# Small servo-driven gripper for teaching arms

**Who and why**
- Schools and robot clubs buy our small teaching arms and need a two-jaw gripper for the wrist.
- It is sold from our catalogue. Pupils assemble and repair it with a screwdriver and a small spanner, and should see the mechanism work.

**What it must do**
- Both jaws move together, so that the object stays on one centre line.
- Open to at least 140 mm between the tips, and close on a thin card.
- Touch an upright object over at least 35 mm of its height, so that a small bottle does not tip.
- Payload: 0.5 kg, whether it rests on the jaws or is held by their grip.

**Limits**
- Size with the jaws shut, without the cable: 115 mm long with its mount, 85 mm wide, 55 mm high.
- Mass: 85 g at most, drive included.
- Indoor classroom use, gripping now and then through a lesson.

**What it fits**
- Arm wrist: flat, with two M3 threaded holes at 40 mm centres. A third M3 hole lies midway, and varies between arms by up to 3 mm to either side.
- Supply from the arm's controller: 4.8 V, 3.4 W at most.
- Signal: the usual hobby servo pulse, 1 to 2 ms every 20 ms.
- Plug: three ways at 2.54 mm pitch.
- Metric ISO threads, so that schools can replace lost screws.

**Business**
- 2,000 a year.
- Factory cost: 8 euros or less, drive included.
- Processes and suppliers are open.

## Design

**1. The payload is two load cases**

An object resting across level jaws puts 5 N on them, or 2.5 N on each. At 79 mm from the pivot that is 0.2 N m of tilting moment per jaw. An object held by the grip hangs on friction instead, so motor torque decides. I size the structure for the first case and report honestly on the second.

**2. Swinging jaws**

A parallel linkage would keep the faces parallel at every opening. For a 140 mm opening each jaw must move 70 mm sideways. Links that swing 45° to either side of straight ahead must then be 70 / (2 × sin 45°) = 50 mm long. That fits into 115 mm, but each jaw needs two links and four pivots, and the 8 euro limit speaks against them.

Swinging each jaw about one pivot takes fewer pieces and costs less. The axes stand 30.4 mm apart. At 66.5° the tips are 160 mm apart. The price is that the faces are parallel only when shut.

**3. One micro servo, two jaws**

A standard 40 g servo on a 63 g structure makes 103 g, which is too heavy. Two micro servos would draw twice the permitted power at stall. One SG90 gives 0.18 N m at stall and takes about 0.7 A × 4.8 V = 3.4 W. It turns one jaw directly, and gears turn the other the opposite way at 1:1.

In a centred grip each tip gets 0.09 N m / 0.079 m = 1.1 N. With a friction coefficient of about 0.45, two faces hold 1 N, or 0.1 kg. That is well short of 0.5 kg, and at stall the servo already takes all the power that the supply allows.

**4. Coarse teeth that a router can cut**

The gears have a 16-tooth pitch at module 1.9. If only the idle jaw meets the object, its teeth carry 0.18 / 0.0152 = 11.8 N. On one tooth, 3.85 mm above a foot 2.7 × 2.5 mm, that is 15 MPa. On the same pitch circle, module 1 would nearly double it.

Backlash of 0.3 mm lets the teeth run free after cutting, but gives about 1.6 mm of play at a tip. The controller's shut limit therefore lies 1.7° past the middle plane, to take up play and press the faces together.

The driven finger replaces one tooth and the idle finger two. This shifts the idle teeth by half a pitch, so the gears mesh with both faces on the middle plane.

**5. Four thin fingers make a tall jaw**

Each jaw has four 2.5 mm fingers, spread over 42 mm of height and joined by two columns of M3 standoffs. The outer two carry gears; the inner two are short. Six notches in each face give an object edges to catch on. Behind the face, the inner edge is hollowed to a 42 mm radius.

The upper short fingers share a level with the servo plate. They begin 27 mm from the pivot, and the driven one clears the plate's corner by 0.4 mm at full opening. Starting at 26 mm, it would strike it.

**6. The servo sits inside the stack**

Placed above the jaws, the servo would add 30 mm to the 42 mm stack and break the 55 mm limit. Instead it hangs under its plate, between 19 mm posts, 0.7 mm above the lower plate.

The top gap is 12 mm, because with 10 mm the horn's hub would foul the servo's tower. From the underside of the bottom gear to that of the top one, both paths agree:
- Jaw: 2.5 + 10 + 2.5 + 10 + 2.5 + 12 = 39.5 mm.
- Frame: 3 + 0.5 + 2.5 + 19 + 2.5 + 12 = 39.5 mm.

**7. Each jaw gets two bearings**

The idle gears run in 4.2 mm holes on 4 mm brass sleeves. Each sleeve is 3 mm long against 2.5 mm sheet, so its screw can be drawn tight and still leave 0.5 mm end play. The tilting moment becomes about 5 N at each sleeve.

The driven jaw hangs on the servo shaft. Without a lower bearing, its whole moment of 0.2 N m would fall on the servo's small bearing. A 5 mm round brass nut on the bottom gear therefore runs in a 5.2 mm hole of the lower plate. The couple is about 7 N over 28 mm. Its upper force acts on the shaft 8 mm below the top finger, so across the column hole that finger sees (2.5 N × 30.5 mm + 7 N × 8 mm) / 4.9 mm³ = 27 MPa. The teeth can add about 13 N at the sleeves and the nut, and 16 N at the servo's shaft. Over the same 8 mm, that last force adds up to 26 MPa in the driven top finger.

**8. Mounting behind the gears**

The servo plate reaches 25 mm behind the axes. Its M3 holes lie 20.5 mm back, where a screwdriver passes behind the teeth. A 10 mm slot takes the varying middle screw.

With 5 N at the tips, the hole row sees 498 N mm / 47 mm³ = 11 MPa. The section through window and holes sees about 14 MPa.

**9. Clear sheet, without tooling**

Suppose a mould costs 5,000 euros. Over one year's 2,000 grippers, six moulds add 15 euros each, against an 8 euro limit. Sheet needs no mould, and clear sheet shows the gears. Acrylic could be laser-cut for less, but it shatters, and 27 MPa is nearly three times what it is usually worked at under lasting load. Polycarbonate bends first. A laser chars it, so it is routed with a 1 mm cutter. The inner corners, in the face notches too, are therefore rounded to 0.5 mm.

**Making and buying**
- Routed from 2.5 mm clear polycarbonate, edges deburred: two frame plates, four gear fingers and four short fingers. Holes are cut first, and the path allows for the cutter's radius.
- Bought in brass: hexagon standoffs, two sleeves and the round nut with its two flats.
- Bought in plated steel: ISO screws, nuts and washers.
- The servo brings its nylon horn, lead and plug. Two of the horn's holes are drilled out to 2.2 mm. The lead passes the far post and loops loosely behind the driven jaw.

**Assembly and service**
1. Build the idle stack up to its tall standoffs. Fit the lower sleeve, pivot screw, washer, lower plate and posts.
2. Push the servo up into its plate, fit its M2 screws and nuts, and set the plate on the posts.
3. Fix the plate with the upper pivot standoff and one screw. Add the idle top gear, sleeve and screws. Check that the jaw swings freely.
4. Fix the horn under the driven top gear with two M2 screws and nuts. Set the servo to a known angle, lower gear and horn onto its shaft in mesh, and fit the centre screw through the gear.
5. Build the driven lower stack with its round nut, raise it into the lower plate, and fit its two top screws.
6. Tighten screws in polycarbonate to 0.1 N m at most, and the M2 screws to 0.05 N m. Use no liquid thread lock, which crazes polycarbonate.
7. Set the limits while cycling slowly.

Every joint is screwed, so one broken finger can be replaced.

**Check against the brief**
- Jaws move together: met, by 1:1 gears, within their backlash.
- Opening: met, 160 mm. Play in the screw holes can use up the 0.4 mm at the plate's corner. The limit can then be set lower: at 140 mm the gap is 3.8 mm.
- Thin card: to be tested; it relies on the 1.7° overrun.
- Contact height: met, 42 mm against 35 mm, in four separate lines.
- Small bottle: open. Round objects over about 55 mm can be pushed out of the splayed flat faces. The faces must be hollowed, unless the buyer needs only thinner bottles.
- Payload resting on the jaws: to be tested; estimated stresses reach 27 MPa, or 53 MPa if the motor also stalls against one side. Acrylic is usually worked at about 10 MPa under lasting load, and it shatters, so all ten sheet pieces are routed from clear polycarbonate, which bends first. It too can craze at 27 MPa, and is usually kept to about 14 MPa under such load. The gear fingers must therefore be thicker or wider at the column hole before the test, which must leave the load on; routing costs more.
- Payload held by grip: missed, about 0.1 kg at stall. For long holds, a third of stall torque leaves about 0.03 kg. Half a kilo takes 5 N / (2 × 0.45) × 0.079 m × 2 = 0.88 N m, so a self-locking worm drive with torque to spare for poorer friction, within 3.4 W, must replace the SG90. Teeth, pinch points, size, mass and cost must then be worked out again. The grip is also lost when power or pulses stop. That can't stay among pupils; the worm drive must hold the load, and have a hand release for a caught finger.
- Size: met, 103 × 74 × 47 mm shut, within 115 × 85 × 55 mm.
- Mass: met, 63 + 9 = 72 g of 85 g.
- Wrist: met for the holes, 40 mm apart; the middle screw can shift 3.5 mm either way, against 3 mm. A wrist more than 22 mm thick must end within 3 mm ahead of them, to clear the lower gears.
- Supply: 4.8 V met, 3.4 W not shown. The stall current of about 0.7 A leaves no margin, so it must be measured on the servos bought, or capped by the controller.
- Signal and plug: met with the SG90. Pulses of 1 to 2 ms turn it about 90°, against 68.2° needed, and the plug has three ways at 2.54 mm. The worm drive must keep to supply, signal and plug.
- Metric threads: met, M2 and M3 throughout. The screws packed with the servo's horn are tapping screws, so M2 screws with nuts under the horn take their place.
- Visible mechanism: met.
- Repair with screwdriver and spanner: met. A plain round nut would need pliers, so its upper half has two flats 4 mm apart, which fit the spanner for the M2 nuts. They cost about a quarter of its bearing surface; the lower half stays round. The standoffs are 4.7 mm across, so the spanner must be a small adjustable one.
- Classroom duty: to be tested, for the worm drive's heating and the wear of the polycarbonate bearings, above all at the nut's flats.
- Volume: not shown. The process needs no tooling, but 2,000 grippers take 20,000 routed pieces a year, and the router's hours for them must be worked out.
- Cost: not costed. Stock standoffs and plain bearings serve it; routing, the nut's flats and the worm drive may break the 8 euro limit, and must be priced before release.

**Trade-offs I accept**
- There is no force sensor or limit switch. About 5° past the open limit, the lower driven finger meets the far post's screw head.
- The mount's centre lies 10.5 mm to one side of the jaws' middle plane.
- The user must tie the lead to the arm.

The model that follows still has the SG90, not the worm drive with its hand release. Its gear fingers are not yet strengthened, and its faces are still flat. All three points must be settled before the gripper is sold.

design.py (build123d, millimetres) builds the pieces and their assembly, and ends with product, the parts list, where each made piece names the folder of its shop programs. Its other words: bodies: what moves as one, the first standing still; joints: a tree, each at 0 in the pose drawn; stops: copies that meet at the end of a range; couples: gears, screws, belts and cables; cables: drawn only; order: each copy with the way it comes from, and how far; show: about six seconds of the product at work; stands: false if it is held, hung or bolted down; mounted: what a wall, door or bench holds; part_of: the larger machine; carries: the load of its use; yearly: how many are made in a year; spec: the ratings, loads, sizes and flows of such a product; drives: what moves each axis; tools: tool points with their payload.

FILE: design.py
"""Two-jaw gripper of routed polycarbonate, driven by one SG90 micro servo."""
import math

from build123d import *


SHEET = 2.5
INNER_ROUND = 0.5  # a 1 mm cutter leaves it in the inner corners
M3 = 3.0
M3_PITCH = 0.5
M3_HOLE = 3.3
M2 = 2.0
M2_PITCH = 0.4
M2_HOLE = 2.2  # two of the horn's holes are opened to this

# Gears
MODULE = 1.9
TEETH = 16
PRESSURE_ANGLE = 14.5  # for slim, blunt teeth
BACKLASH = 0.3  # the teeth still run free with the axes 0.3 too close
FOOT_R = 13.3  # below it the root is one full round
FOOT_WIDTH = 2.7
SHOULDER_R = 16.6  # above it the tip is one full round
FLARE_X = 16.0  # the gear's outline closes here, inside the finger
TOOTH_STEP = 360 / TEETH
AXIS_GAP = MODULE * TEETH

# Fingers: x runs out from the pivot, -y toward the other jaw
ARM_WIDTH = 8.0
KNEE_X = 37.5
TIP_X = 77.5
TIP_WIDTH = 6.0
TIP_ROUND = 1.0
GRIP_Y = -AXIS_GAP / 2
GRIP_LENGTH = 20.0
CRADLE_R = 42.0
NOTCHES = 6
NOTCH_PITCH = 3.0
NOTCH_WIDTH = 1.5
NOTCH_DEPTH = 1.4
SHORT_FINGER_X = 27.0
COLUMNS = [(30.5, 0.0), (58.0, -9.0)]
OPEN_ANGLE = 19.3
FULL_ANGLE = 66.5  # 160 mm between the tips; the controller sets this limit
OVERRUN = 1.7  # the controller's limit lies so far past shut: 0.5 takes up the play, and the rest presses the faces

# Brass hexagon standoffs, M3
HEX_FLATS = 4.7
HEX_LAND = 0.05
HEX_CHAMFER = 0.5
TIP_CHAMFER = 0.3
LOW_GAP = 10.0
TOP_GAP = 12.0
STUD_LENGTH = 6.0
STANDOFF_FLOOR = 3.5
POST_LENGTH = 19.0
MOUTH_D = 3.3
POST_THREAD = 7.0  # at each end

# Pivots: the polycarbonate runs on smooth brass, and every screw is drawn tight
PIVOT_PLAY = 0.2  # on the diameter
SLEEVE_D = 4.0  # clamped under each screw head of the idle axis
SLEEVE_BORE = 3.1
SLEEVE_LENGTH = 3.0  # what exceeds the sheet is the idle jaw's end play
SLEEVE_CHAMFER = 0.1
JOURNAL_NUT_D = 5.0  # on the driven bottom gear, in line with the servo's shaft
JOURNAL_NUT_LENGTH = 3.0
JOURNAL_NUT_FLATS = (4.0, 1.5)  # across flats and their height; below them the nut stays round
M3_WASHER = (3.2, 7.0, 0.5)  # bore, diameter and thickness, between each bottom gear and the frame

# Frame plates: the origin is on the idle axis
POST_PITCH = 51.5
FRAME_LENGTH = 62.0
FRAME_WIDTH = 17.0
FLANGE_REACH = 25.0
FRAME_CORNER = 3.0
MOUNT_X = -20.5
MOUNT_SLOT = 10.0
MOUNT_PITCH = 40.0  # two M3 holes beside the slot
WINDOW_LENGTH = 23.3
WINDOW_WIDTH = 12.6

# SG90 servo: the origin is on the shaft, level with the top of the ears
SERVO_LENGTH = 22.8
SERVO_WIDTH = 12.2
SERVO_CORNER = 0.6
SERVO_MIDDLE = -5.4
SERVO_BELOW = 18.3
SERVO_ABOVE = 4.2
EAR_SPAN = 32.4
EAR_THICKNESS = 2.5
EAR_PITCH = 28.0
EAR_HOLE = 2.0  # the SG90's plain hole, which passes an M2 screw
EAR_SLIT = 1.0
TOWER_D = 11.8
TOWER_TOP = 8.4
TOWER_WALL = 1.0
OUTPUT_GEAR = (9.4, 3.0)  # diameter and height
PIN_BOSS_D = 5.4
PIN_BOSS_Y = -6.0
LID_HEIGHT = 5.0
SEAM = 0.2
CASE_SCREW_PITCH = (9.2, 19.8)
CASE_SCREW_D = 2.0
CASE_SCREW_SINK = 0.8
LEAD_Z = -SERVO_BELOW + LID_HEIGHT - 1.0
LEAD_NOTCH = (4.2, 2.0, 1.5)
SPLINE_D = 4.8  # the 20-tooth micro servo spline
SPLINE_ROOT_D = 4.3
SPLINE_TEETH = 20
SPLINE_TOP = 11.6
SPLINE_LEAD = 0.4
JOURNAL_D = 5.0
JOURNAL_PLAY = 0.06
SHAFT_THREAD = 5.0

# Double-arm horn: the origin is on the face that carries the gear
HORN_LENGTH = 33.0
HORN_HUB_D = 7.0
HORN_ROOT_WIDTH = 6.0
HORN_TIP_D = 4.4
HORN_THICKNESS = 1.6
HORN_HEIGHT = 5.4
HORN_RECESS_D = 4.6
HORN_RECESS = 1.9
HORN_HOLE_D = 1.1
HORN_HOLE_PITCH = 2.0
HORN_SPARE_HOLES = (-1, 1, 2, 3, 4)  # in pitches from the screw's hole
HORN_SCREW_R = 6.6
HORN_ANGLE = -2.5 * TOOTH_STEP

# Screws: head diameter and height
M3_HEAD = (5.6, 2.4)
M2_HEAD = (4.0, 1.6)
PLATE_SCREW = 8
PIVOT_SCREW = 10
JOURNAL_SCREW = 6  # ends flush with the lower frame plate, under the servo
SERVO_SCREW = 8
HORN_SCREW = 6
CENTRE_SCREW = 5
M2_NUT = (4.0, 1.6)  # across flats and height, under each ear of the servo and each arm of the horn

# Servo lead and its socket, three ways at 2.54 mm pitch
WIRE_D = 1.2
SOCKET = (14.0, 7.9, 2.6)
SOCKET_PITCH = 2.54
SOCKET_WIRE_WAY = (8.0, 1.9, 1.9)
SOCKET_PIN_WAY = (8.0, 1.0, 1.0)
SOCKET_LATCH = (2.5, 1.5, 1.0)
SOCKET_AT = (-30, 28)
SOCKET_ANGLE = 245
# The loose loop passes the far post, and drops below the driven jaw's sweep
LEAD_WAY = [(-5, 31, 13), (-9, 42, 12), (-9, 53, 10), (-3, 63, 7), (6, 69, 4), (19, 72, 1.5), (32, 74, 1), (44, 78, 1), (53, 83, 3), (56, 89, 6),
            (48, 92, 7), (32, 87, 5), (8, 79, 2), (-6, 69, 1), (-15, 60, 1), (-22, 47, 1), (-26, 37, 1)]

# Ratings at 4.8 V
STALL_TORQUE = 0.18  # N m, shared by both jaws: 1.1 N at each tip
SERVO_SPEED = 600  # degrees a second, unloaded
PAYLOAD = 0.5

# Levels of the undersides
Z_BOTTOM_GEAR = M3_HEAD[1]
Z_LOW_FINGER = Z_BOTTOM_GEAR + SHEET + LOW_GAP
Z_HIGH_FINGER = Z_LOW_FINGER + SHEET + LOW_GAP
Z_TOP_GEAR = Z_HIGH_FINGER + SHEET + TOP_GAP
Z_TOP = Z_TOP_GEAR + SHEET
Z_LOWER_PLATE = Z_BOTTOM_GEAR + SLEEVE_LENGTH + M3_WASHER[2]
Z_POST = Z_LOWER_PLATE + SHEET
Z_SERVO_PLATE = Z_POST + POST_LENGTH
SPLINE_SEAT = Z_TOP_GEAR - Z_SERVO_PLATE - SPLINE_TOP

IDLE_Y = -AXIS_GAP / 2
DRIVEN_Y = AXIS_GAP / 2
STANDING = (Align.CENTER, Align.CENTER, Align.MIN)
HANGING = (Align.CENTER, Align.CENTER, Align.MAX)


def polar(radius, angle):
    return radius * math.cos(math.radians(angle)), radius * math.sin(math.radians(angle))


def flank_point(radius):
    """A point of the involute flank of a tooth that lies along +x."""
    pitch_r = AXIS_GAP / 2
    pressure = math.radians(PRESSURE_ANGLE)
    roll = math.acos(pitch_r * math.cos(pressure) / radius)
    half = (math.pi * MODULE - BACKLASH) / (4 * pitch_r) + math.tan(pressure) - pressure - math.tan(roll) + roll
    return polar(radius, math.degrees(half))


def finger_profile(start):
    """The finger from x = start to its tip, with the serrated face and the holes for both columns."""
    half = ARM_WIDTH / 2
    heel = (TIP_X - GRIP_LENGTH, GRIP_Y)
    with BuildSketch(mode=Mode.PRIVATE) as finger:
        with BuildLine():
            Polyline((KNEE_X, -half), (start, -half), (start, half), (KNEE_X, half), (TIP_X, GRIP_Y + TIP_WIDTH), (TIP_X, GRIP_Y), heel)
            RadiusArc(heel, (KNEE_X, -half), -CRADLE_R)
        make_face()
        fillet(finger.vertices().group_by(Axis.X)[-1].sort_by(Axis.Y)[-1], TIP_ROUND)
        with Locations(*[(TIP_X - (k + 1) * NOTCH_PITCH + NOTCH_WIDTH / 2, GRIP_Y) for k in range(NOTCHES)]):
            RectangleRounded(NOTCH_WIDTH, 2 * NOTCH_DEPTH, INNER_ROUND, mode=Mode.SUBTRACT)
        with Locations(*COLUMNS):
            Circle(M3_HOLE / 2, mode=Mode.SUBTRACT)
    return finger.sketch


def gear_finger_profile(missing):
    """A gear whose finger stands in the place of one tooth or of two; the two kinds mesh half a pitch apart."""
    flank = [(FOOT_R, FOOT_WIDTH / 2), flank_point(AXIS_GAP / 2), flank_point(SHOULDER_R)]
    finger = finger_profile(0)
    count = TEETH - missing

    def side(tooth, hand):
        angle = (tooth + (missing + 1) / 2) * TOOTH_STEP
        return [Vector(x, hand * y).rotate(Axis.Z, angle) for x, y in flank]

    with BuildSketch(mode=Mode.PRIVATE) as gear:
        with BuildLine():
            for tooth in range(count):
                rising = ThreePointArc(side(tooth, -1))
                falling = ThreePointArc(side(tooth, 1))
                TangentArc(rising @ 1, falling @ 1, tangent=rising % 1)
                TangentArc(rising @ 0, side(tooth - 1, 1)[0], tangent=-(rising % 0))
            last_root = TangentArc(falling @ 0, side(count, -1)[0], tangent=-(falling % 0))
            Polyline(last_root @ 1, (FLARE_X, -ARM_WIDTH / 2), (FLARE_X, ARM_WIDTH / 2), side(-1, 1)[0])
        make_face()
        add(finger)
        fillet([v for v in gear.vertices() if abs(abs(v.Y) - ARM_WIDTH / 2) < 1e-4 and 0 < v.X < FLARE_X], INNER_ROUND)
    return gear.sketch


def make_driven_top_gear_finger():
    with BuildPart() as part:
        extrude(gear_finger_profile(1), SHEET)
        # Passes the head of the horn's centre screw
        Hole(HORN_RECESS_D / 2)
        with PolarLocations(HORN_SCREW_R, 2, HORN_ANGLE):
            Hole(M2_HOLE / 2)
    return part.part


def make_driven_bottom_gear_finger():
    with BuildPart() as part:
        extrude(gear_finger_profile(1), SHEET)
        # For the screw of the journal nut
        Hole(M3_HOLE / 2)
    return part.part


def make_idle_gear_finger():
    with BuildPart() as part:
        extrude(gear_finger_profile(2), SHEET)
        Hole((SLEEVE_D + PIVOT_PLAY) / 2)
    return part.part


def make_short_finger():
    with BuildPart() as part:
        extrude(finger_profile(SHORT_FINGER_X), SHEET)
    return part.part


def frame_profile(rear):
    """A frame plate from x = -rear to the common front edge, with the holes for both posts."""
    with BuildSketch(mode=Mode.PRIVATE) as plate:
        with Locations(((FRAME_WIDTH / 2 - rear) / 2, POST_PITCH / 2)):
            RectangleRounded(rear + FRAME_WIDTH / 2, FRAME_LENGTH, FRAME_CORNER)
        with Locations((0, 0), (0, POST_PITCH)):
            Circle(M3_HOLE / 2, mode=Mode.SUBTRACT)
    return plate.sketch


def make_lower_frame_plate():
    with BuildPart() as part:
        extrude(frame_profile(FRAME_WIDTH / 2), SHEET)
        # Lower bearing of the driven jaw, cut twice so that the plate fits either way round
        with Locations((0, AXIS_GAP), (0, POST_PITCH - AXIS_GAP)):
            Hole((JOURNAL_NUT_D + PIVOT_PLAY) / 2)
    return part.part


def make_servo_plate():
    with BuildPart() as part:
        extrude(frame_profile(FLANGE_REACH), SHEET)
        with BuildSketch():
            # Window and ear holes of a 9 g micro servo
            with Locations((0, AXIS_GAP + SERVO_MIDDLE)):
                RectangleRounded(WINDOW_WIDTH, WINDOW_LENGTH, INNER_ROUND)
                with GridLocations(0, EAR_PITCH, 1, 2):
                    Circle(M2_HOLE / 2)
            # The rear flange takes M3 screws into the arm
            with Locations((MOUNT_X, POST_PITCH / 2)):
                SlotOverall(MOUNT_SLOT, M3_HOLE, rotation=90)
                with GridLocations(0, MOUNT_PITCH, 1, 2):
                    Circle(M3_HOLE / 2)
        extrude(amount=SHEET, mode=Mode.SUBTRACT)
    return part.part


def hexagon_body(length, flats=HEX_FLATS):
    """A length of hexagon bar on z = 0, its corners turned off at both ends."""
    flat_r = flats / 2
    with BuildPart(mode=Mode.PRIVATE) as body:
        with BuildSketch():
            RegularPolygon(flat_r, 6, major_radius=False)
        extrude(amount=length)
        with BuildSketch(Plane.XZ):
            Polygon((0, 0), (flat_r - HEX_LAND, 0), (flat_r - HEX_LAND + HEX_CHAMFER, HEX_CHAMFER), (flat_r - HEX_LAND + HEX_CHAMFER, length - HEX_CHAMFER), (flat_r - HEX_LAND, length), (0, length), align=None)
        revolve(axis=Axis.Z, mode=Mode.INTERSECT)
    return body.part


def make_frame_post():
    with BuildPart() as part:
        add(hexagon_body(POST_LENGTH))
        with Locations(Location((0, 0, POST_LENGTH)), Rotation(180, 0, 0)):
            CounterSinkHole(M3 / 2, MOUTH_D / 2, POST_THREAD, 90)
    return part.part


def make_female_standoff():
    with BuildPart() as part:
        add(hexagon_body(LOW_GAP))
        with Locations(Location((0, 0, LOW_GAP)), Rotation(180, 0, 0)):
            CounterSinkHole(M3 / 2, MOUTH_D / 2, LOW_GAP, 90)
    return part.part


def stud_standoff(length):
    with BuildPart() as part:
        add(hexagon_body(length))
        Cylinder(M3 / 2, STUD_LENGTH, align=HANGING)
        chamfer(part.edges().sort_by(Axis.Z)[0], TIP_CHAMFER)
        with Locations((0, 0, length)):
            CounterSinkHole(M3 / 2, MOUTH_D / 2, length - STANDOFF_FLOOR, 90)
    return part.part


def make_stud_standoff():
    return stud_standoff(LOW_GAP)


def make_tall_stud_standoff():
    return stud_standoff(TOP_GAP)


def make_pivot_sleeve():
    with BuildPart() as part:
        Cylinder(SLEEVE_D / 2, SLEEVE_LENGTH, align=STANDING)
        chamfer(part.edges().filter_by(GeomType.CIRCLE), SLEEVE_CHAMFER)
        Hole(SLEEVE_BORE / 2)
    return part.part


def make_journal_nut():
    flats, height = JOURNAL_NUT_FLATS
    with BuildPart() as part:
        Cylinder(JOURNAL_NUT_D / 2, JOURNAL_NUT_LENGTH, align=STANDING)
        chamfer(part.edges().filter_by(GeomType.CIRCLE), TIP_CHAMFER)
        # Two flats for the spanner
        with Locations((0, 0, JOURNAL_NUT_LENGTH)):
            with GridLocations(0, JOURNAL_NUT_D + flats, 1, 2):
                Box(JOURNAL_NUT_D, JOURNAL_NUT_D, height, align=HANGING, mode=Mode.SUBTRACT)
        Hole(M3 / 2)
    return part.part


def make_thrust_washer():
    bore, diameter, thickness = M3_WASHER
    with BuildPart() as part:
        Cylinder(diameter / 2, thickness, align=STANDING)
        Hole(bore / 2)
    return part.part


def pan_screw(d, length, head):
    """A cross-recess pan head on z = 0, the shank toward -z."""
    head_r, height = head[0] / 2, head[1]
    point, tip_r = 0.12 * d, 0.38 * d
    with BuildPart() as part:
        with BuildSketch(Plane.XZ):
            with BuildLine():
                Polyline((head_r, 0.45 * height), (head_r, 0), (d / 2, 0), (d / 2, point - length), (tip_r, -length), (0, -length), (0, height), (head_r / 2, height))
                TangentArc((head_r / 2, height), (head_r, 0.45 * height), tangent=(1, -0.2))
            make_face()
        revolve(axis=Axis.Z)
        for plane in (Plane.XZ, Plane.YZ):
            with BuildSketch(plane):
                Polygon((-0.48 * head_r, height), (-0.15 * head_r, 0.3 * height), (0.15 * head_r, 0.3 * height), (0.48 * head_r, height), align=None)
            extrude(amount=0.1 * d, both=True, mode=Mode.SUBTRACT)
    return part.part


def make_plate_screw():
    return pan_screw(M3, PLATE_SCREW, M3_HEAD)


def make_pivot_screw():
    return pan_screw(M3, PIVOT_SCREW, M3_HEAD)


def make_journal_screw():
    return pan_screw(M3, JOURNAL_SCREW, M3_HEAD)


def make_servo_screw():
    return pan_screw(M2, SERVO_SCREW, M2_HEAD)


def make_servo_nut():
    flats, height = M2_NUT
    with BuildPart() as part:
        add(hexagon_body(height, flats))
        Hole(M2 / 2)
    return part.part


def make_horn_screw():
    return pan_screw(M2, HORN_SCREW, M2_HEAD)


def make_horn_centre_screw():
    return pan_screw(M2, CENTRE_SCREW, M2_HEAD)


def make_servo_case():
    with BuildPart() as part:
        with BuildSketch(Plane.XY.offset(-SERVO_BELOW)):
            with Locations((0, SERVO_MIDDLE)):
                RectangleRounded(SERVO_WIDTH, SERVO_LENGTH, SERVO_CORNER)
        extrude(amount=SERVO_BELOW + SERVO_ABOVE)
        # Seams of the lid and of the gear cover
        with BuildSketch(Plane.XY.offset(LID_HEIGHT - SERVO_BELOW), Plane.XY.offset(-EAR_THICKNESS)):
            with Locations((0, SERVO_MIDDLE)):
                Rectangle(SERVO_WIDTH + 1, SERVO_LENGTH + 1)
                RectangleRounded(SERVO_WIDTH - 2 * SEAM, SERVO_LENGTH - 2 * SEAM, SERVO_CORNER, mode=Mode.SUBTRACT)
        extrude(amount=-SEAM, mode=Mode.SUBTRACT)
        # Slit ears
        with BuildSketch():
            with Locations((0, SERVO_MIDDLE)):
                RectangleRounded(SERVO_WIDTH, EAR_SPAN, SERVO_CORNER)
                with GridLocations(0, EAR_PITCH, 1, 2):
                    Circle(EAR_HOLE / 2, mode=Mode.SUBTRACT)
                with GridLocations(0, EAR_SPAN, 1, 2):
                    Rectangle(EAR_SLIT, EAR_SPAN - EAR_PITCH, mode=Mode.SUBTRACT)
        extrude(amount=-EAR_THICKNESS)
        # Tower over the output gear and the gear pin
        with BuildSketch(Plane.XY.offset(SERVO_ABOVE)):
            Circle(TOWER_D / 2)
            with Locations((0, PIN_BOSS_Y)):
                Circle(PIN_BOSS_D / 2)
        extrude(amount=TOWER_TOP - SERVO_ABOVE)
        fillet(part.faces().sort_by(Axis.Z)[-1].edges(), SEAM)
        # Plain bearing of the output shaft, over the room of its gear
        with Locations((0, 0, TOWER_TOP)):
            Hole(JOURNAL_D / 2, TOWER_WALL)
        with Locations((0, 0, TOWER_TOP - TOWER_WALL)):
            Cylinder(TOWER_D / 2 - TOWER_WALL, OUTPUT_GEAR[1] + 2 * JOURNAL_PLAY, align=HANGING, mode=Mode.SUBTRACT)
        # Four sunk case screws in the lid
        with Locations((0, SERVO_MIDDLE, -SERVO_BELOW)):
            with GridLocations(*CASE_SCREW_PITCH, 2, 2):
                Cylinder(CASE_SCREW_D / 2 + SEAM, CASE_SCREW_SINK, align=STANDING, mode=Mode.SUBTRACT)
                Cylinder(CASE_SCREW_D / 2, CASE_SCREW_SINK, align=STANDING)
                Box(CASE_SCREW_D / 2, SEAM, 2 * SEAM, align=STANDING, mode=Mode.SUBTRACT)
                Box(SEAM, CASE_SCREW_D / 2, 2 * SEAM, align=STANDING, mode=Mode.SUBTRACT)
        # Notch for the lead
        with Locations((0, SERVO_MIDDLE + SERVO_LENGTH / 2, LEAD_Z)):
            Box(*LEAD_NOTCH, mode=Mode.SUBTRACT)
    return part.part


def spline_profile():
    """The 20-tooth, 4.8 mm spline of a micro servo."""
    with BuildSketch(mode=Mode.PRIVATE) as spline:
        Polygon(*[polar((SPLINE_ROOT_D if k % 2 else SPLINE_D) / 2, k * 180 / SPLINE_TEETH) for k in range(2 * SPLINE_TEETH)], align=None)
    return spline.sketch


def make_servo_output():
    with BuildPart() as part:
        with Locations((0, 0, TOWER_TOP - TOWER_WALL - JOURNAL_PLAY)):
            Cylinder(OUTPUT_GEAR[0] / 2, OUTPUT_GEAR[1], align=HANGING)
            Cylinder((JOURNAL_D - JOURNAL_PLAY) / 2, TOWER_WALL + JOURNAL_PLAY + SEAM, align=STANDING)
        extrude(Plane.XY.offset(TOWER_TOP) * spline_profile(), SPLINE_TOP - TOWER_TOP)
        # Lead-in for the horn
        with BuildSketch(Plane.XZ):
            Polygon((SPLINE_D / 2 - SPLINE_LEAD, SPLINE_TOP), (SPLINE_D / 2 + SPLINE_LEAD, SPLINE_TOP - 2 * SPLINE_LEAD), (SPLINE_D / 2 + SPLINE_LEAD, SPLINE_TOP), align=None)
        revolve(axis=Axis.Z, mode=Mode.SUBTRACT)
        with Locations((0, 0, SPLINE_TOP)):
            Hole(M2 / 2, SHAFT_THREAD)
    return part.part


def make_horn():
    reach = (HORN_LENGTH - HORN_TIP_D) / 2
    with BuildPart() as part:
        with BuildSketch():
            Polygon((-reach, -HORN_TIP_D / 2), (0, -HORN_ROOT_WIDTH / 2), (reach, -HORN_TIP_D / 2), (reach, HORN_TIP_D / 2), (0, HORN_ROOT_WIDTH / 2), (-reach, HORN_TIP_D / 2), align=None)
            with PolarLocations(reach, 2):
                Circle(HORN_TIP_D / 2)
        extrude(amount=-HORN_THICKNESS)
        Cylinder(HORN_HUB_D / 2, HORN_HEIGHT, align=HANGING)
        extrude(Plane.XY.offset(-HORN_HEIGHT) * spline_profile(), HORN_HEIGHT - SPLINE_SEAT, mode=Mode.SUBTRACT)
        CounterBoreHole(M2_HOLE / 2, HORN_RECESS_D / 2, HORN_RECESS)
        with PolarLocations(HORN_SCREW_R, 2):
            Hole(M2_HOLE / 2)
        for place in HORN_SPARE_HOLES:
            with PolarLocations(HORN_SCREW_R + place * HORN_HOLE_PITCH, 2):
                Hole(HORN_HOLE_D / 2)
    return part.part


def make_lead_socket():
    # Three ways at 2.54 mm pitch; the wires enter at x = 0. The housing without its crimp contacts
    length, width, height = SOCKET
    with BuildPart() as part:
        Box(length, width, height, align=(Align.MIN, Align.CENTER, Align.MIN))
        for x, z, size in ((0, height / 2, SOCKET_WIRE_WAY), (length, height / 2, SOCKET_PIN_WAY), (0.6 * length, height, SOCKET_LATCH)):
            with Locations((x, 0, z)):
                with GridLocations(0, SOCKET_PITCH, 1, 3):
                    Box(*size, mode=Mode.SUBTRACT)
    return part.part


def driven(z, x=0.0, y=0.0):
    """A place on the driven jaw."""
    return Location((0, DRIVEN_Y, z), (0, 0, OPEN_ANGLE)) * Location((x, y))


def idle(z, x=0.0, y=0.0):
    """The same place on the idle jaw."""
    return Location((0, IDLE_Y, z), (0, 0, -OPEN_ANGLE)) * Location((x, -y))


def columns(z):
    """The four columns: idle jaw first, inner one first."""
    return [jaw(z, *column) for jaw in (idle, driven) for column in COLUMNS]


def lead_wire(way, finish):
    """One of the three wires of the flat lead (way -1, 0 or 1), from the servo's lid to its contact in the socket."""
    heading = Vector(polar(1, SOCKET_ANGLE))
    lid = Vector(0, DRIVEN_Y + SERVO_MIDDLE + (SERVO_LENGTH - LEAD_NOTCH[1]) / 2, Z_SERVO_PLATE + LEAD_Z)
    contact = Vector(*SOCKET_AT, SOCKET[2] / 2) + heading * SOCKET_WIRE_WAY[0] / 2
    points = [lid, *map(Vector, LEAD_WAY), contact]
    runs = [Vector(0, 1, 0), *((after - before).normalized() for before, after in zip(points, points[2:])), heading]
    pitches = [WIRE_D] * (len(points) - 1) + [SOCKET_PITCH]
    through = [["frame", list(at + Vector(-run.Y, run.X).normalized() * pitch * way), list(run)] for at, run, pitch in zip(points, runs, pitches)]
    return {"d": WIRE_D, "finish": finish, "through": through}


def thread(male, d, pitch, z0, z1):
    return {"male": male, "d": d, "pitch": pitch, "from": [0, 0, z0], "to": [0, 0, z1]}


def copies(piece, *numbers):
    return [f"{piece}-{n}" for n in numbers]


def put(names, way, travel=15):
    return {"put": names, "from": [0, 0, way], "travel": travel}


def jaw_stack(bottom, first):
    """Steps that build a jaw from its bottom gear finger up to its tall standoffs."""
    pair = (first, first + 1)
    return [
        {"put": [bottom]},
        put(copies("Female standoff", *pair), 1),
        put(copies("Plate screw", *pair), -1),
        put(copies("Short finger", first), 1),
        put(copies("Stud standoff", *pair), 1),
        put(copies("Short finger", first + 1), 1),
        put(copies("Tall stud standoff", *pair), 1),
    ]


def jaw_copies(first):
    pair = (first, first + 1)
    return [name for piece in ("Short finger", "Female standoff", "Stud standoff", "Tall stud standoff") for name in copies(piece, *pair)] + copies("Plate screw", *pair, first + 4, first + 5)


if __name__ == "__main__":
    flip = Rotation(180, 0, 0)
    servo = Location((0, DRIVEN_Y, Z_SERVO_PLATE))
    horn_turn = Rotation(0, 0, HORN_ANGLE)
    far_y = IDLE_Y + POST_PITCH
    ears = [servo * Location((0, SERVO_MIDDLE + end * EAR_PITCH / 2)) for end in (-1, 1)]
    idle_gear_finger, short_finger, frame_post = make_idle_gear_finger(), make_short_finger(), make_frame_post()
    female_standoff, stud, tall_stud = make_female_standoff(), make_stud_standoff(), make_tall_stud_standoff()
    plate_screw, pivot_screw, servo_screw, horn_screw = make_plate_screw(), make_pivot_screw(), make_servo_screw(), make_horn_screw()
    pivot_sleeve, thrust_washer, servo_nut = make_pivot_sleeve(), make_thrust_washer(), make_servo_nut()
    assembly = Compound(children=[
        Location((0, IDLE_Y, Z_SERVO_PLATE)) * make_servo_plate(),  # Servo plate-1
        Location((0, IDLE_Y, Z_LOWER_PLATE)) * make_lower_frame_plate(),  # Lower frame plate-1
        *[Location((0, y, Z_POST)) * frame_post for y in (IDLE_Y, far_y)],  # Frame post
        servo * make_servo_case(),  # Servo case-1
        driven(Z_SERVO_PLATE) * horn_turn * make_servo_output(),  # Servo output-1
        *[ear * Location((0, 0, SHEET)) * servo_screw for ear in ears],  # Servo screw
        *[ear * Location((0, 0, -EAR_THICKNESS)) * flip * servo_nut for ear in ears],  # Servo nut
        *[driven(Z_TOP_GEAR - HORN_THICKNESS, *polar(end * HORN_SCREW_R, HORN_ANGLE)) * flip * servo_nut for end in (-1, 1)],  # Servo nut
        driven(Z_TOP_GEAR) * horn_turn * make_horn(),  # Horn-1
        driven(Z_TOP_GEAR - HORN_RECESS) * make_horn_centre_screw(),  # Horn centre screw-1
        *[driven(Z_TOP, *polar(end * HORN_SCREW_R, HORN_ANGLE)) * horn_screw for end in (-1, 1)],  # Horn screw
        driven(Z_TOP_GEAR) * make_driven_top_gear_finger(),  # Driven top gear finger-1
        driven(Z_BOTTOM_GEAR) * make_driven_bottom_gear_finger(),  # Driven bottom gear finger-1
        *[idle(z + SHEET) * flip * idle_gear_finger for z in (Z_BOTTOM_GEAR, Z_TOP_GEAR)],  # Idle gear finger
        *[idle(z + SHEET) * flip * short_finger for z in (Z_LOW_FINGER, Z_HIGH_FINGER)],  # Short finger
        *[driven(z) * short_finger for z in (Z_LOW_FINGER, Z_HIGH_FINGER)],  # Short finger
        *[place * female_standoff for place in columns(Z_BOTTOM_GEAR + SHEET)],  # Female standoff
        *[place * stud for place in columns(Z_LOW_FINGER + SHEET)],  # Stud standoff
        *[place * tall_stud for place in columns(Z_HIGH_FINGER + SHEET)],  # Tall stud standoff
        Location((0, IDLE_Y, Z_SERVO_PLATE + SHEET)) * tall_stud,  # Tall stud standoff-5
        *[place * flip * plate_screw for place in columns(Z_BOTTOM_GEAR)],  # Plate screw
        *[place * plate_screw for place in columns(Z_TOP)],  # Plate screw
        Location((0, far_y, Z_LOWER_PLATE)) * flip * plate_screw,  # Plate screw-9
        Location((0, far_y, Z_SERVO_PLATE + SHEET)) * plate_screw,  # Plate screw-10
        *[Location((0, IDLE_Y, z)) * pivot_sleeve for z in (Z_BOTTOM_GEAR, Z_TOP_GEAR)],  # Pivot sleeve
        Location((0, IDLE_Y, Z_BOTTOM_GEAR)) * flip * pivot_screw,  # Pivot screw-1
        Location((0, IDLE_Y, Z_TOP_GEAR + SLEEVE_LENGTH)) * pivot_screw,  # Pivot screw-2
        Location((0, IDLE_Y, Z_BOTTOM_GEAR + SLEEVE_LENGTH)) * thrust_washer,  # Thrust washer-1
        driven(Z_BOTTOM_GEAR + SHEET) * thrust_washer,  # Thrust washer-2
        driven(Z_BOTTOM_GEAR + SHEET + M3_WASHER[2]) * make_journal_nut(),  # Journal nut-1
        driven(Z_BOTTOM_GEAR) * flip * make_journal_screw(),  # Journal screw-1
        Location(SOCKET_AT, (0, 0, SOCKET_ANGLE)) * make_lead_socket(),  # Lead socket-1
    ])

SERVO = f"SG90 micro servo 4.8 V, {STALL_TORQUE} N m at stall, with potentiometer and lead"
POLYCARBONATE = {"material": "polycarbonate", "finish": "clear"}
BRASS = {"material": "brass C360", "finish": "brass"}
PLATED = {"material": "steel", "finish": "nickel"}

product = {
    "name": "SG90 servo polycarbonate robot gripper",
    "yearly": 2000,
    "pieces": {
        "Servo plate": {"folder": "servo_plate", **POLYCARBONATE},
        "Lower frame plate": {"folder": "lower_frame_plate", **POLYCARBONATE},
        "Driven top gear finger": {"folder": "driven_top_gear_finger", **POLYCARBONATE},
        "Driven bottom gear finger": {"folder": "driven_bottom_gear_finger", **POLYCARBONATE},
        "Idle gear finger": {"folder": "idle_gear_finger", **POLYCARBONATE},
        "Short finger": {"folder": "short_finger", **POLYCARBONATE},
        "Frame post": {"bought": f"brass hexagon standoff M3 x {POST_LENGTH:g}, female-female", **BRASS,
                       "threads": [thread(False, M3, M3_PITCH, 0, POST_THREAD), thread(False, M3, M3_PITCH, POST_LENGTH, POST_LENGTH - POST_THREAD)]},
        "Female standoff": {"bought": "brass hexagon standoff M3 x 10, female-female", **BRASS, "threads": [thread(False, M3, M3_PITCH, 0, LOW_GAP)]},
        "Stud standoff": {"bought": "brass hexagon standoff M3 x 10 + 6, male-female", **BRASS,
                          "threads": [thread(True, M3, M3_PITCH, 0, -STUD_LENGTH), thread(False, M3, M3_PITCH, LOW_GAP, STANDOFF_FLOOR)]},
        "Tall stud standoff": {"bought": "brass hexagon standoff M3 x 12 + 6, male-female", **BRASS,
                               "threads": [thread(True, M3, M3_PITCH, 0, -STUD_LENGTH), thread(False, M3, M3_PITCH, TOP_GAP, STANDOFF_FLOOR)]},
        "Plate screw": {"bought": f"ISO7045 M3x{PLATE_SCREW}", **PLATED},
        "Pivot screw": {"bought": f"ISO7045 M3x{PIVOT_SCREW}", **PLATED},
        "Pivot sleeve": {"bought": f"brass spacer sleeve {SLEEVE_BORE:g} x {SLEEVE_D:g} x {SLEEVE_LENGTH:g}", **BRASS},
        "Thrust washer": {"bought": "ISO7089 M3", **PLATED},
        "Journal nut": {"bought": f"brass round standoff M3 x {JOURNAL_NUT_LENGTH:g}, {JOURNAL_NUT_D:g} across, female-female, with two flats {JOURNAL_NUT_FLATS[0]:g} apart", **BRASS,
                        "threads": [thread(False, M3, M3_PITCH, 0, JOURNAL_NUT_LENGTH)]},
        "Journal screw": {"bought": f"ISO7045 M3x{JOURNAL_SCREW}", **PLATED},
        "Servo screw": {"bought": f"ISO7045 M2x{SERVO_SCREW}", **PLATED},
        "Servo nut": {"bought": "ISO4032 M2", **PLATED},
        "Horn screw": {"bought": f"ISO7045 M2x{HORN_SCREW}", **PLATED},
        "Horn centre screw": {"bought": f"ISO7045 M2x{CENTRE_SCREW}", **PLATED},
        "Servo case": {"bought": SERVO, "material": "ABS", "finish": "#2436c0 plastic", "grams": 8.7},
        "Servo output": {"bought": SERVO, "material": "acetal (POM)", "finish": "white plastic", "grams": 0.3, "threads": [thread(False, M2, M2_PITCH, SPLINE_TOP, SPLINE_TOP - SHAFT_THREAD)]},
        # The horn comes with the servo, and the socket is crimped to its lead; listed apart
        "Horn": {"bought": "SG90 double-arm servo horn, 20-tooth spline", "material": "PA6", "finish": "white plastic", "grams": 0.4},
        "Lead socket": {"bought": "servo lead socket, 3 ways, 2.54 mm pitch", "material": "PA6", "finish": "black plastic", "grams": 0.5},
    },
    "bodies": {
        "frame": ["Servo plate-1", "Lower frame plate-1", "Servo case-1"],
        "driven jaw": ["Driven top gear finger-1", "Driven bottom gear finger-1", "Servo output-1", "Horn-1", "Horn centre screw-1", *copies("Horn screw", 1, 2), *copies("Servo nut", 3, 4),
                       "Thrust washer-2", "Journal nut-1", "Journal screw-1", *jaw_copies(3)],
        "idle jaw": [*copies("Idle gear finger", 1, 2), *jaw_copies(1)],
    },
    "joints": [
        {"name": "grip", "type": "hinge", "on": "frame", "moves": "driven jaw", "at": [0, DRIVEN_Y, Z_SERVO_PLATE + TOWER_TOP], "axis": [0, 0, 1], "range": [-OPEN_ANGLE - OVERRUN, FULL_ANGLE - OPEN_ANGLE]},
        {"name": "idle pivot", "type": "hinge", "on": "frame", "moves": "idle jaw", "at": [0, IDLE_Y, Z_TOP_GEAR], "axis": [0, 0, 1], "range": [OPEN_ANGLE - FULL_ANGLE, OPEN_ANGLE + OVERRUN]},
    ],
    "couples": [{"follows": "idle pivot", "drive": "grip", "ratio": -1, "between": ["Idle gear finger-2", "Driven top gear finger-1"]}],
    "stops": [{"joint": "grip", "at": -OPEN_ANGLE, "between": ["Driven top gear finger-1", "Idle gear finger-2"]}],
    "drives": [{"joint": "grip", "by": ["Servo case-1", "Servo output-1"], "rated": STALL_TORQUE / 3, "peak": STALL_TORQUE, "speed": SERVO_SPEED, "brake": False}],
    "tools": [{"on": "Driven top gear finger-1", "at": list(driven(Z_TOP_GEAR + SHEET / 2, TIP_X - NOTCH_WIDTH / 2, GRIP_Y).position), "payload_kg": PAYLOAD}],
    # One rail: 4.8 to 6 V, 0.7 A at stall, from the arm's controller through the lead's socket.
    # Brown is ground, red supply, orange the 50 Hz pulse. All three end on the board in the servo's lid,
    # which drives the motor and reads the potentiometer. There is no brake, sensor or stop button.
    "cables": [lead_wire(-1, "#6b2a20 plastic"), lead_wire(0, "#d8281e plastic"), lead_wire(1, "#f5821e plastic")],
    # Screws and standoffs that clamp polycarbonate take 0.1 N m at most, the M2 screws 0.05.
    "order": [
        *jaw_stack("Idle gear finger-1", 1),
        put(["Pivot sleeve-1"], -1),
        put(["Pivot screw-1"], -1),
        put(["Thrust washer-1"], 1),
        put(["Lower frame plate-1"], 1),
        put(copies("Frame post", 1, 2), 1),
        put(["Plate screw-9"], -1),
        {"group": "servo deck", "steps": [{"put": ["Servo plate-1"]}, put(["Servo case-1", "Servo output-1"], -1, 20),
                                          put(copies("Servo nut", 1, 2), -1, 20), put(copies("Servo screw", 1, 2), 1)]},
        put(["@servo deck"], 1, 40),
        put(["Tall stud standoff-5", "Plate screw-10"], 1),
        put(["Idle gear finger-2"], 1),
        put(["Pivot sleeve-2"], 1),
        put([*copies("Plate screw", 5, 6), "Pivot screw-2"], 1),
        {"group": "driven head", "steps": [{"put": ["Driven top gear finger-1"]}, put(["Horn-1"], -1),
                                           put(copies("Servo nut", 3, 4), -1), put(copies("Horn screw", 1, 2), 1)]},
        put(["@driven head"], 1),
        put(["Horn centre screw-1"], 1),
        {"group": "driven stack", "steps": [*jaw_stack("Driven bottom gear finger-1", 3), put(["Journal screw-1"], -1), put(["Thrust washer-2"], 1), put(["Journal nut-1"], 1)]},
        put(["@driven stack"], -1, 50),
        put(copies("Plate screw", 7, 8), 1),
        put(["Lead socket-1"], 1),  # it comes in with the servo, on its lead
    ],
    "show": [
        {"move": {"grip": FULL_ANGLE - OPEN_ANGLE}, "seconds": 1.5},
        {"move": {"grip": -OPEN_ANGLE}, "seconds": 2},
        {"move": {"grip": 12}, "seconds": 1},
        {"move": {"grip": -OPEN_ANGLE}, "seconds": 1},
        {"move": {"grip": 0}, "seconds": 0.8},
    ],
    "carries": [{"on": ["Driven top gear finger-1", "Idle gear finger-2"], "newtons": 10 * PAYLOAD}],
    "stands": False,
    "mounted": ["Servo plate-1"],
    "part_of": "robot arm",
    "spec": {"grams": 72, "volts": 4.8, "watts": 3.4,
             "work": [{"drive": "grip", "by": "motor", "out": "idle pivot", "travel": FULL_ANGLE, "newtons": 1000 * STALL_TORQUE / 2, "rated": 1000 * STALL_TORQUE}],
             "loads": [{"joint": "grip", "newton_metres": STALL_TORQUE}]},
}
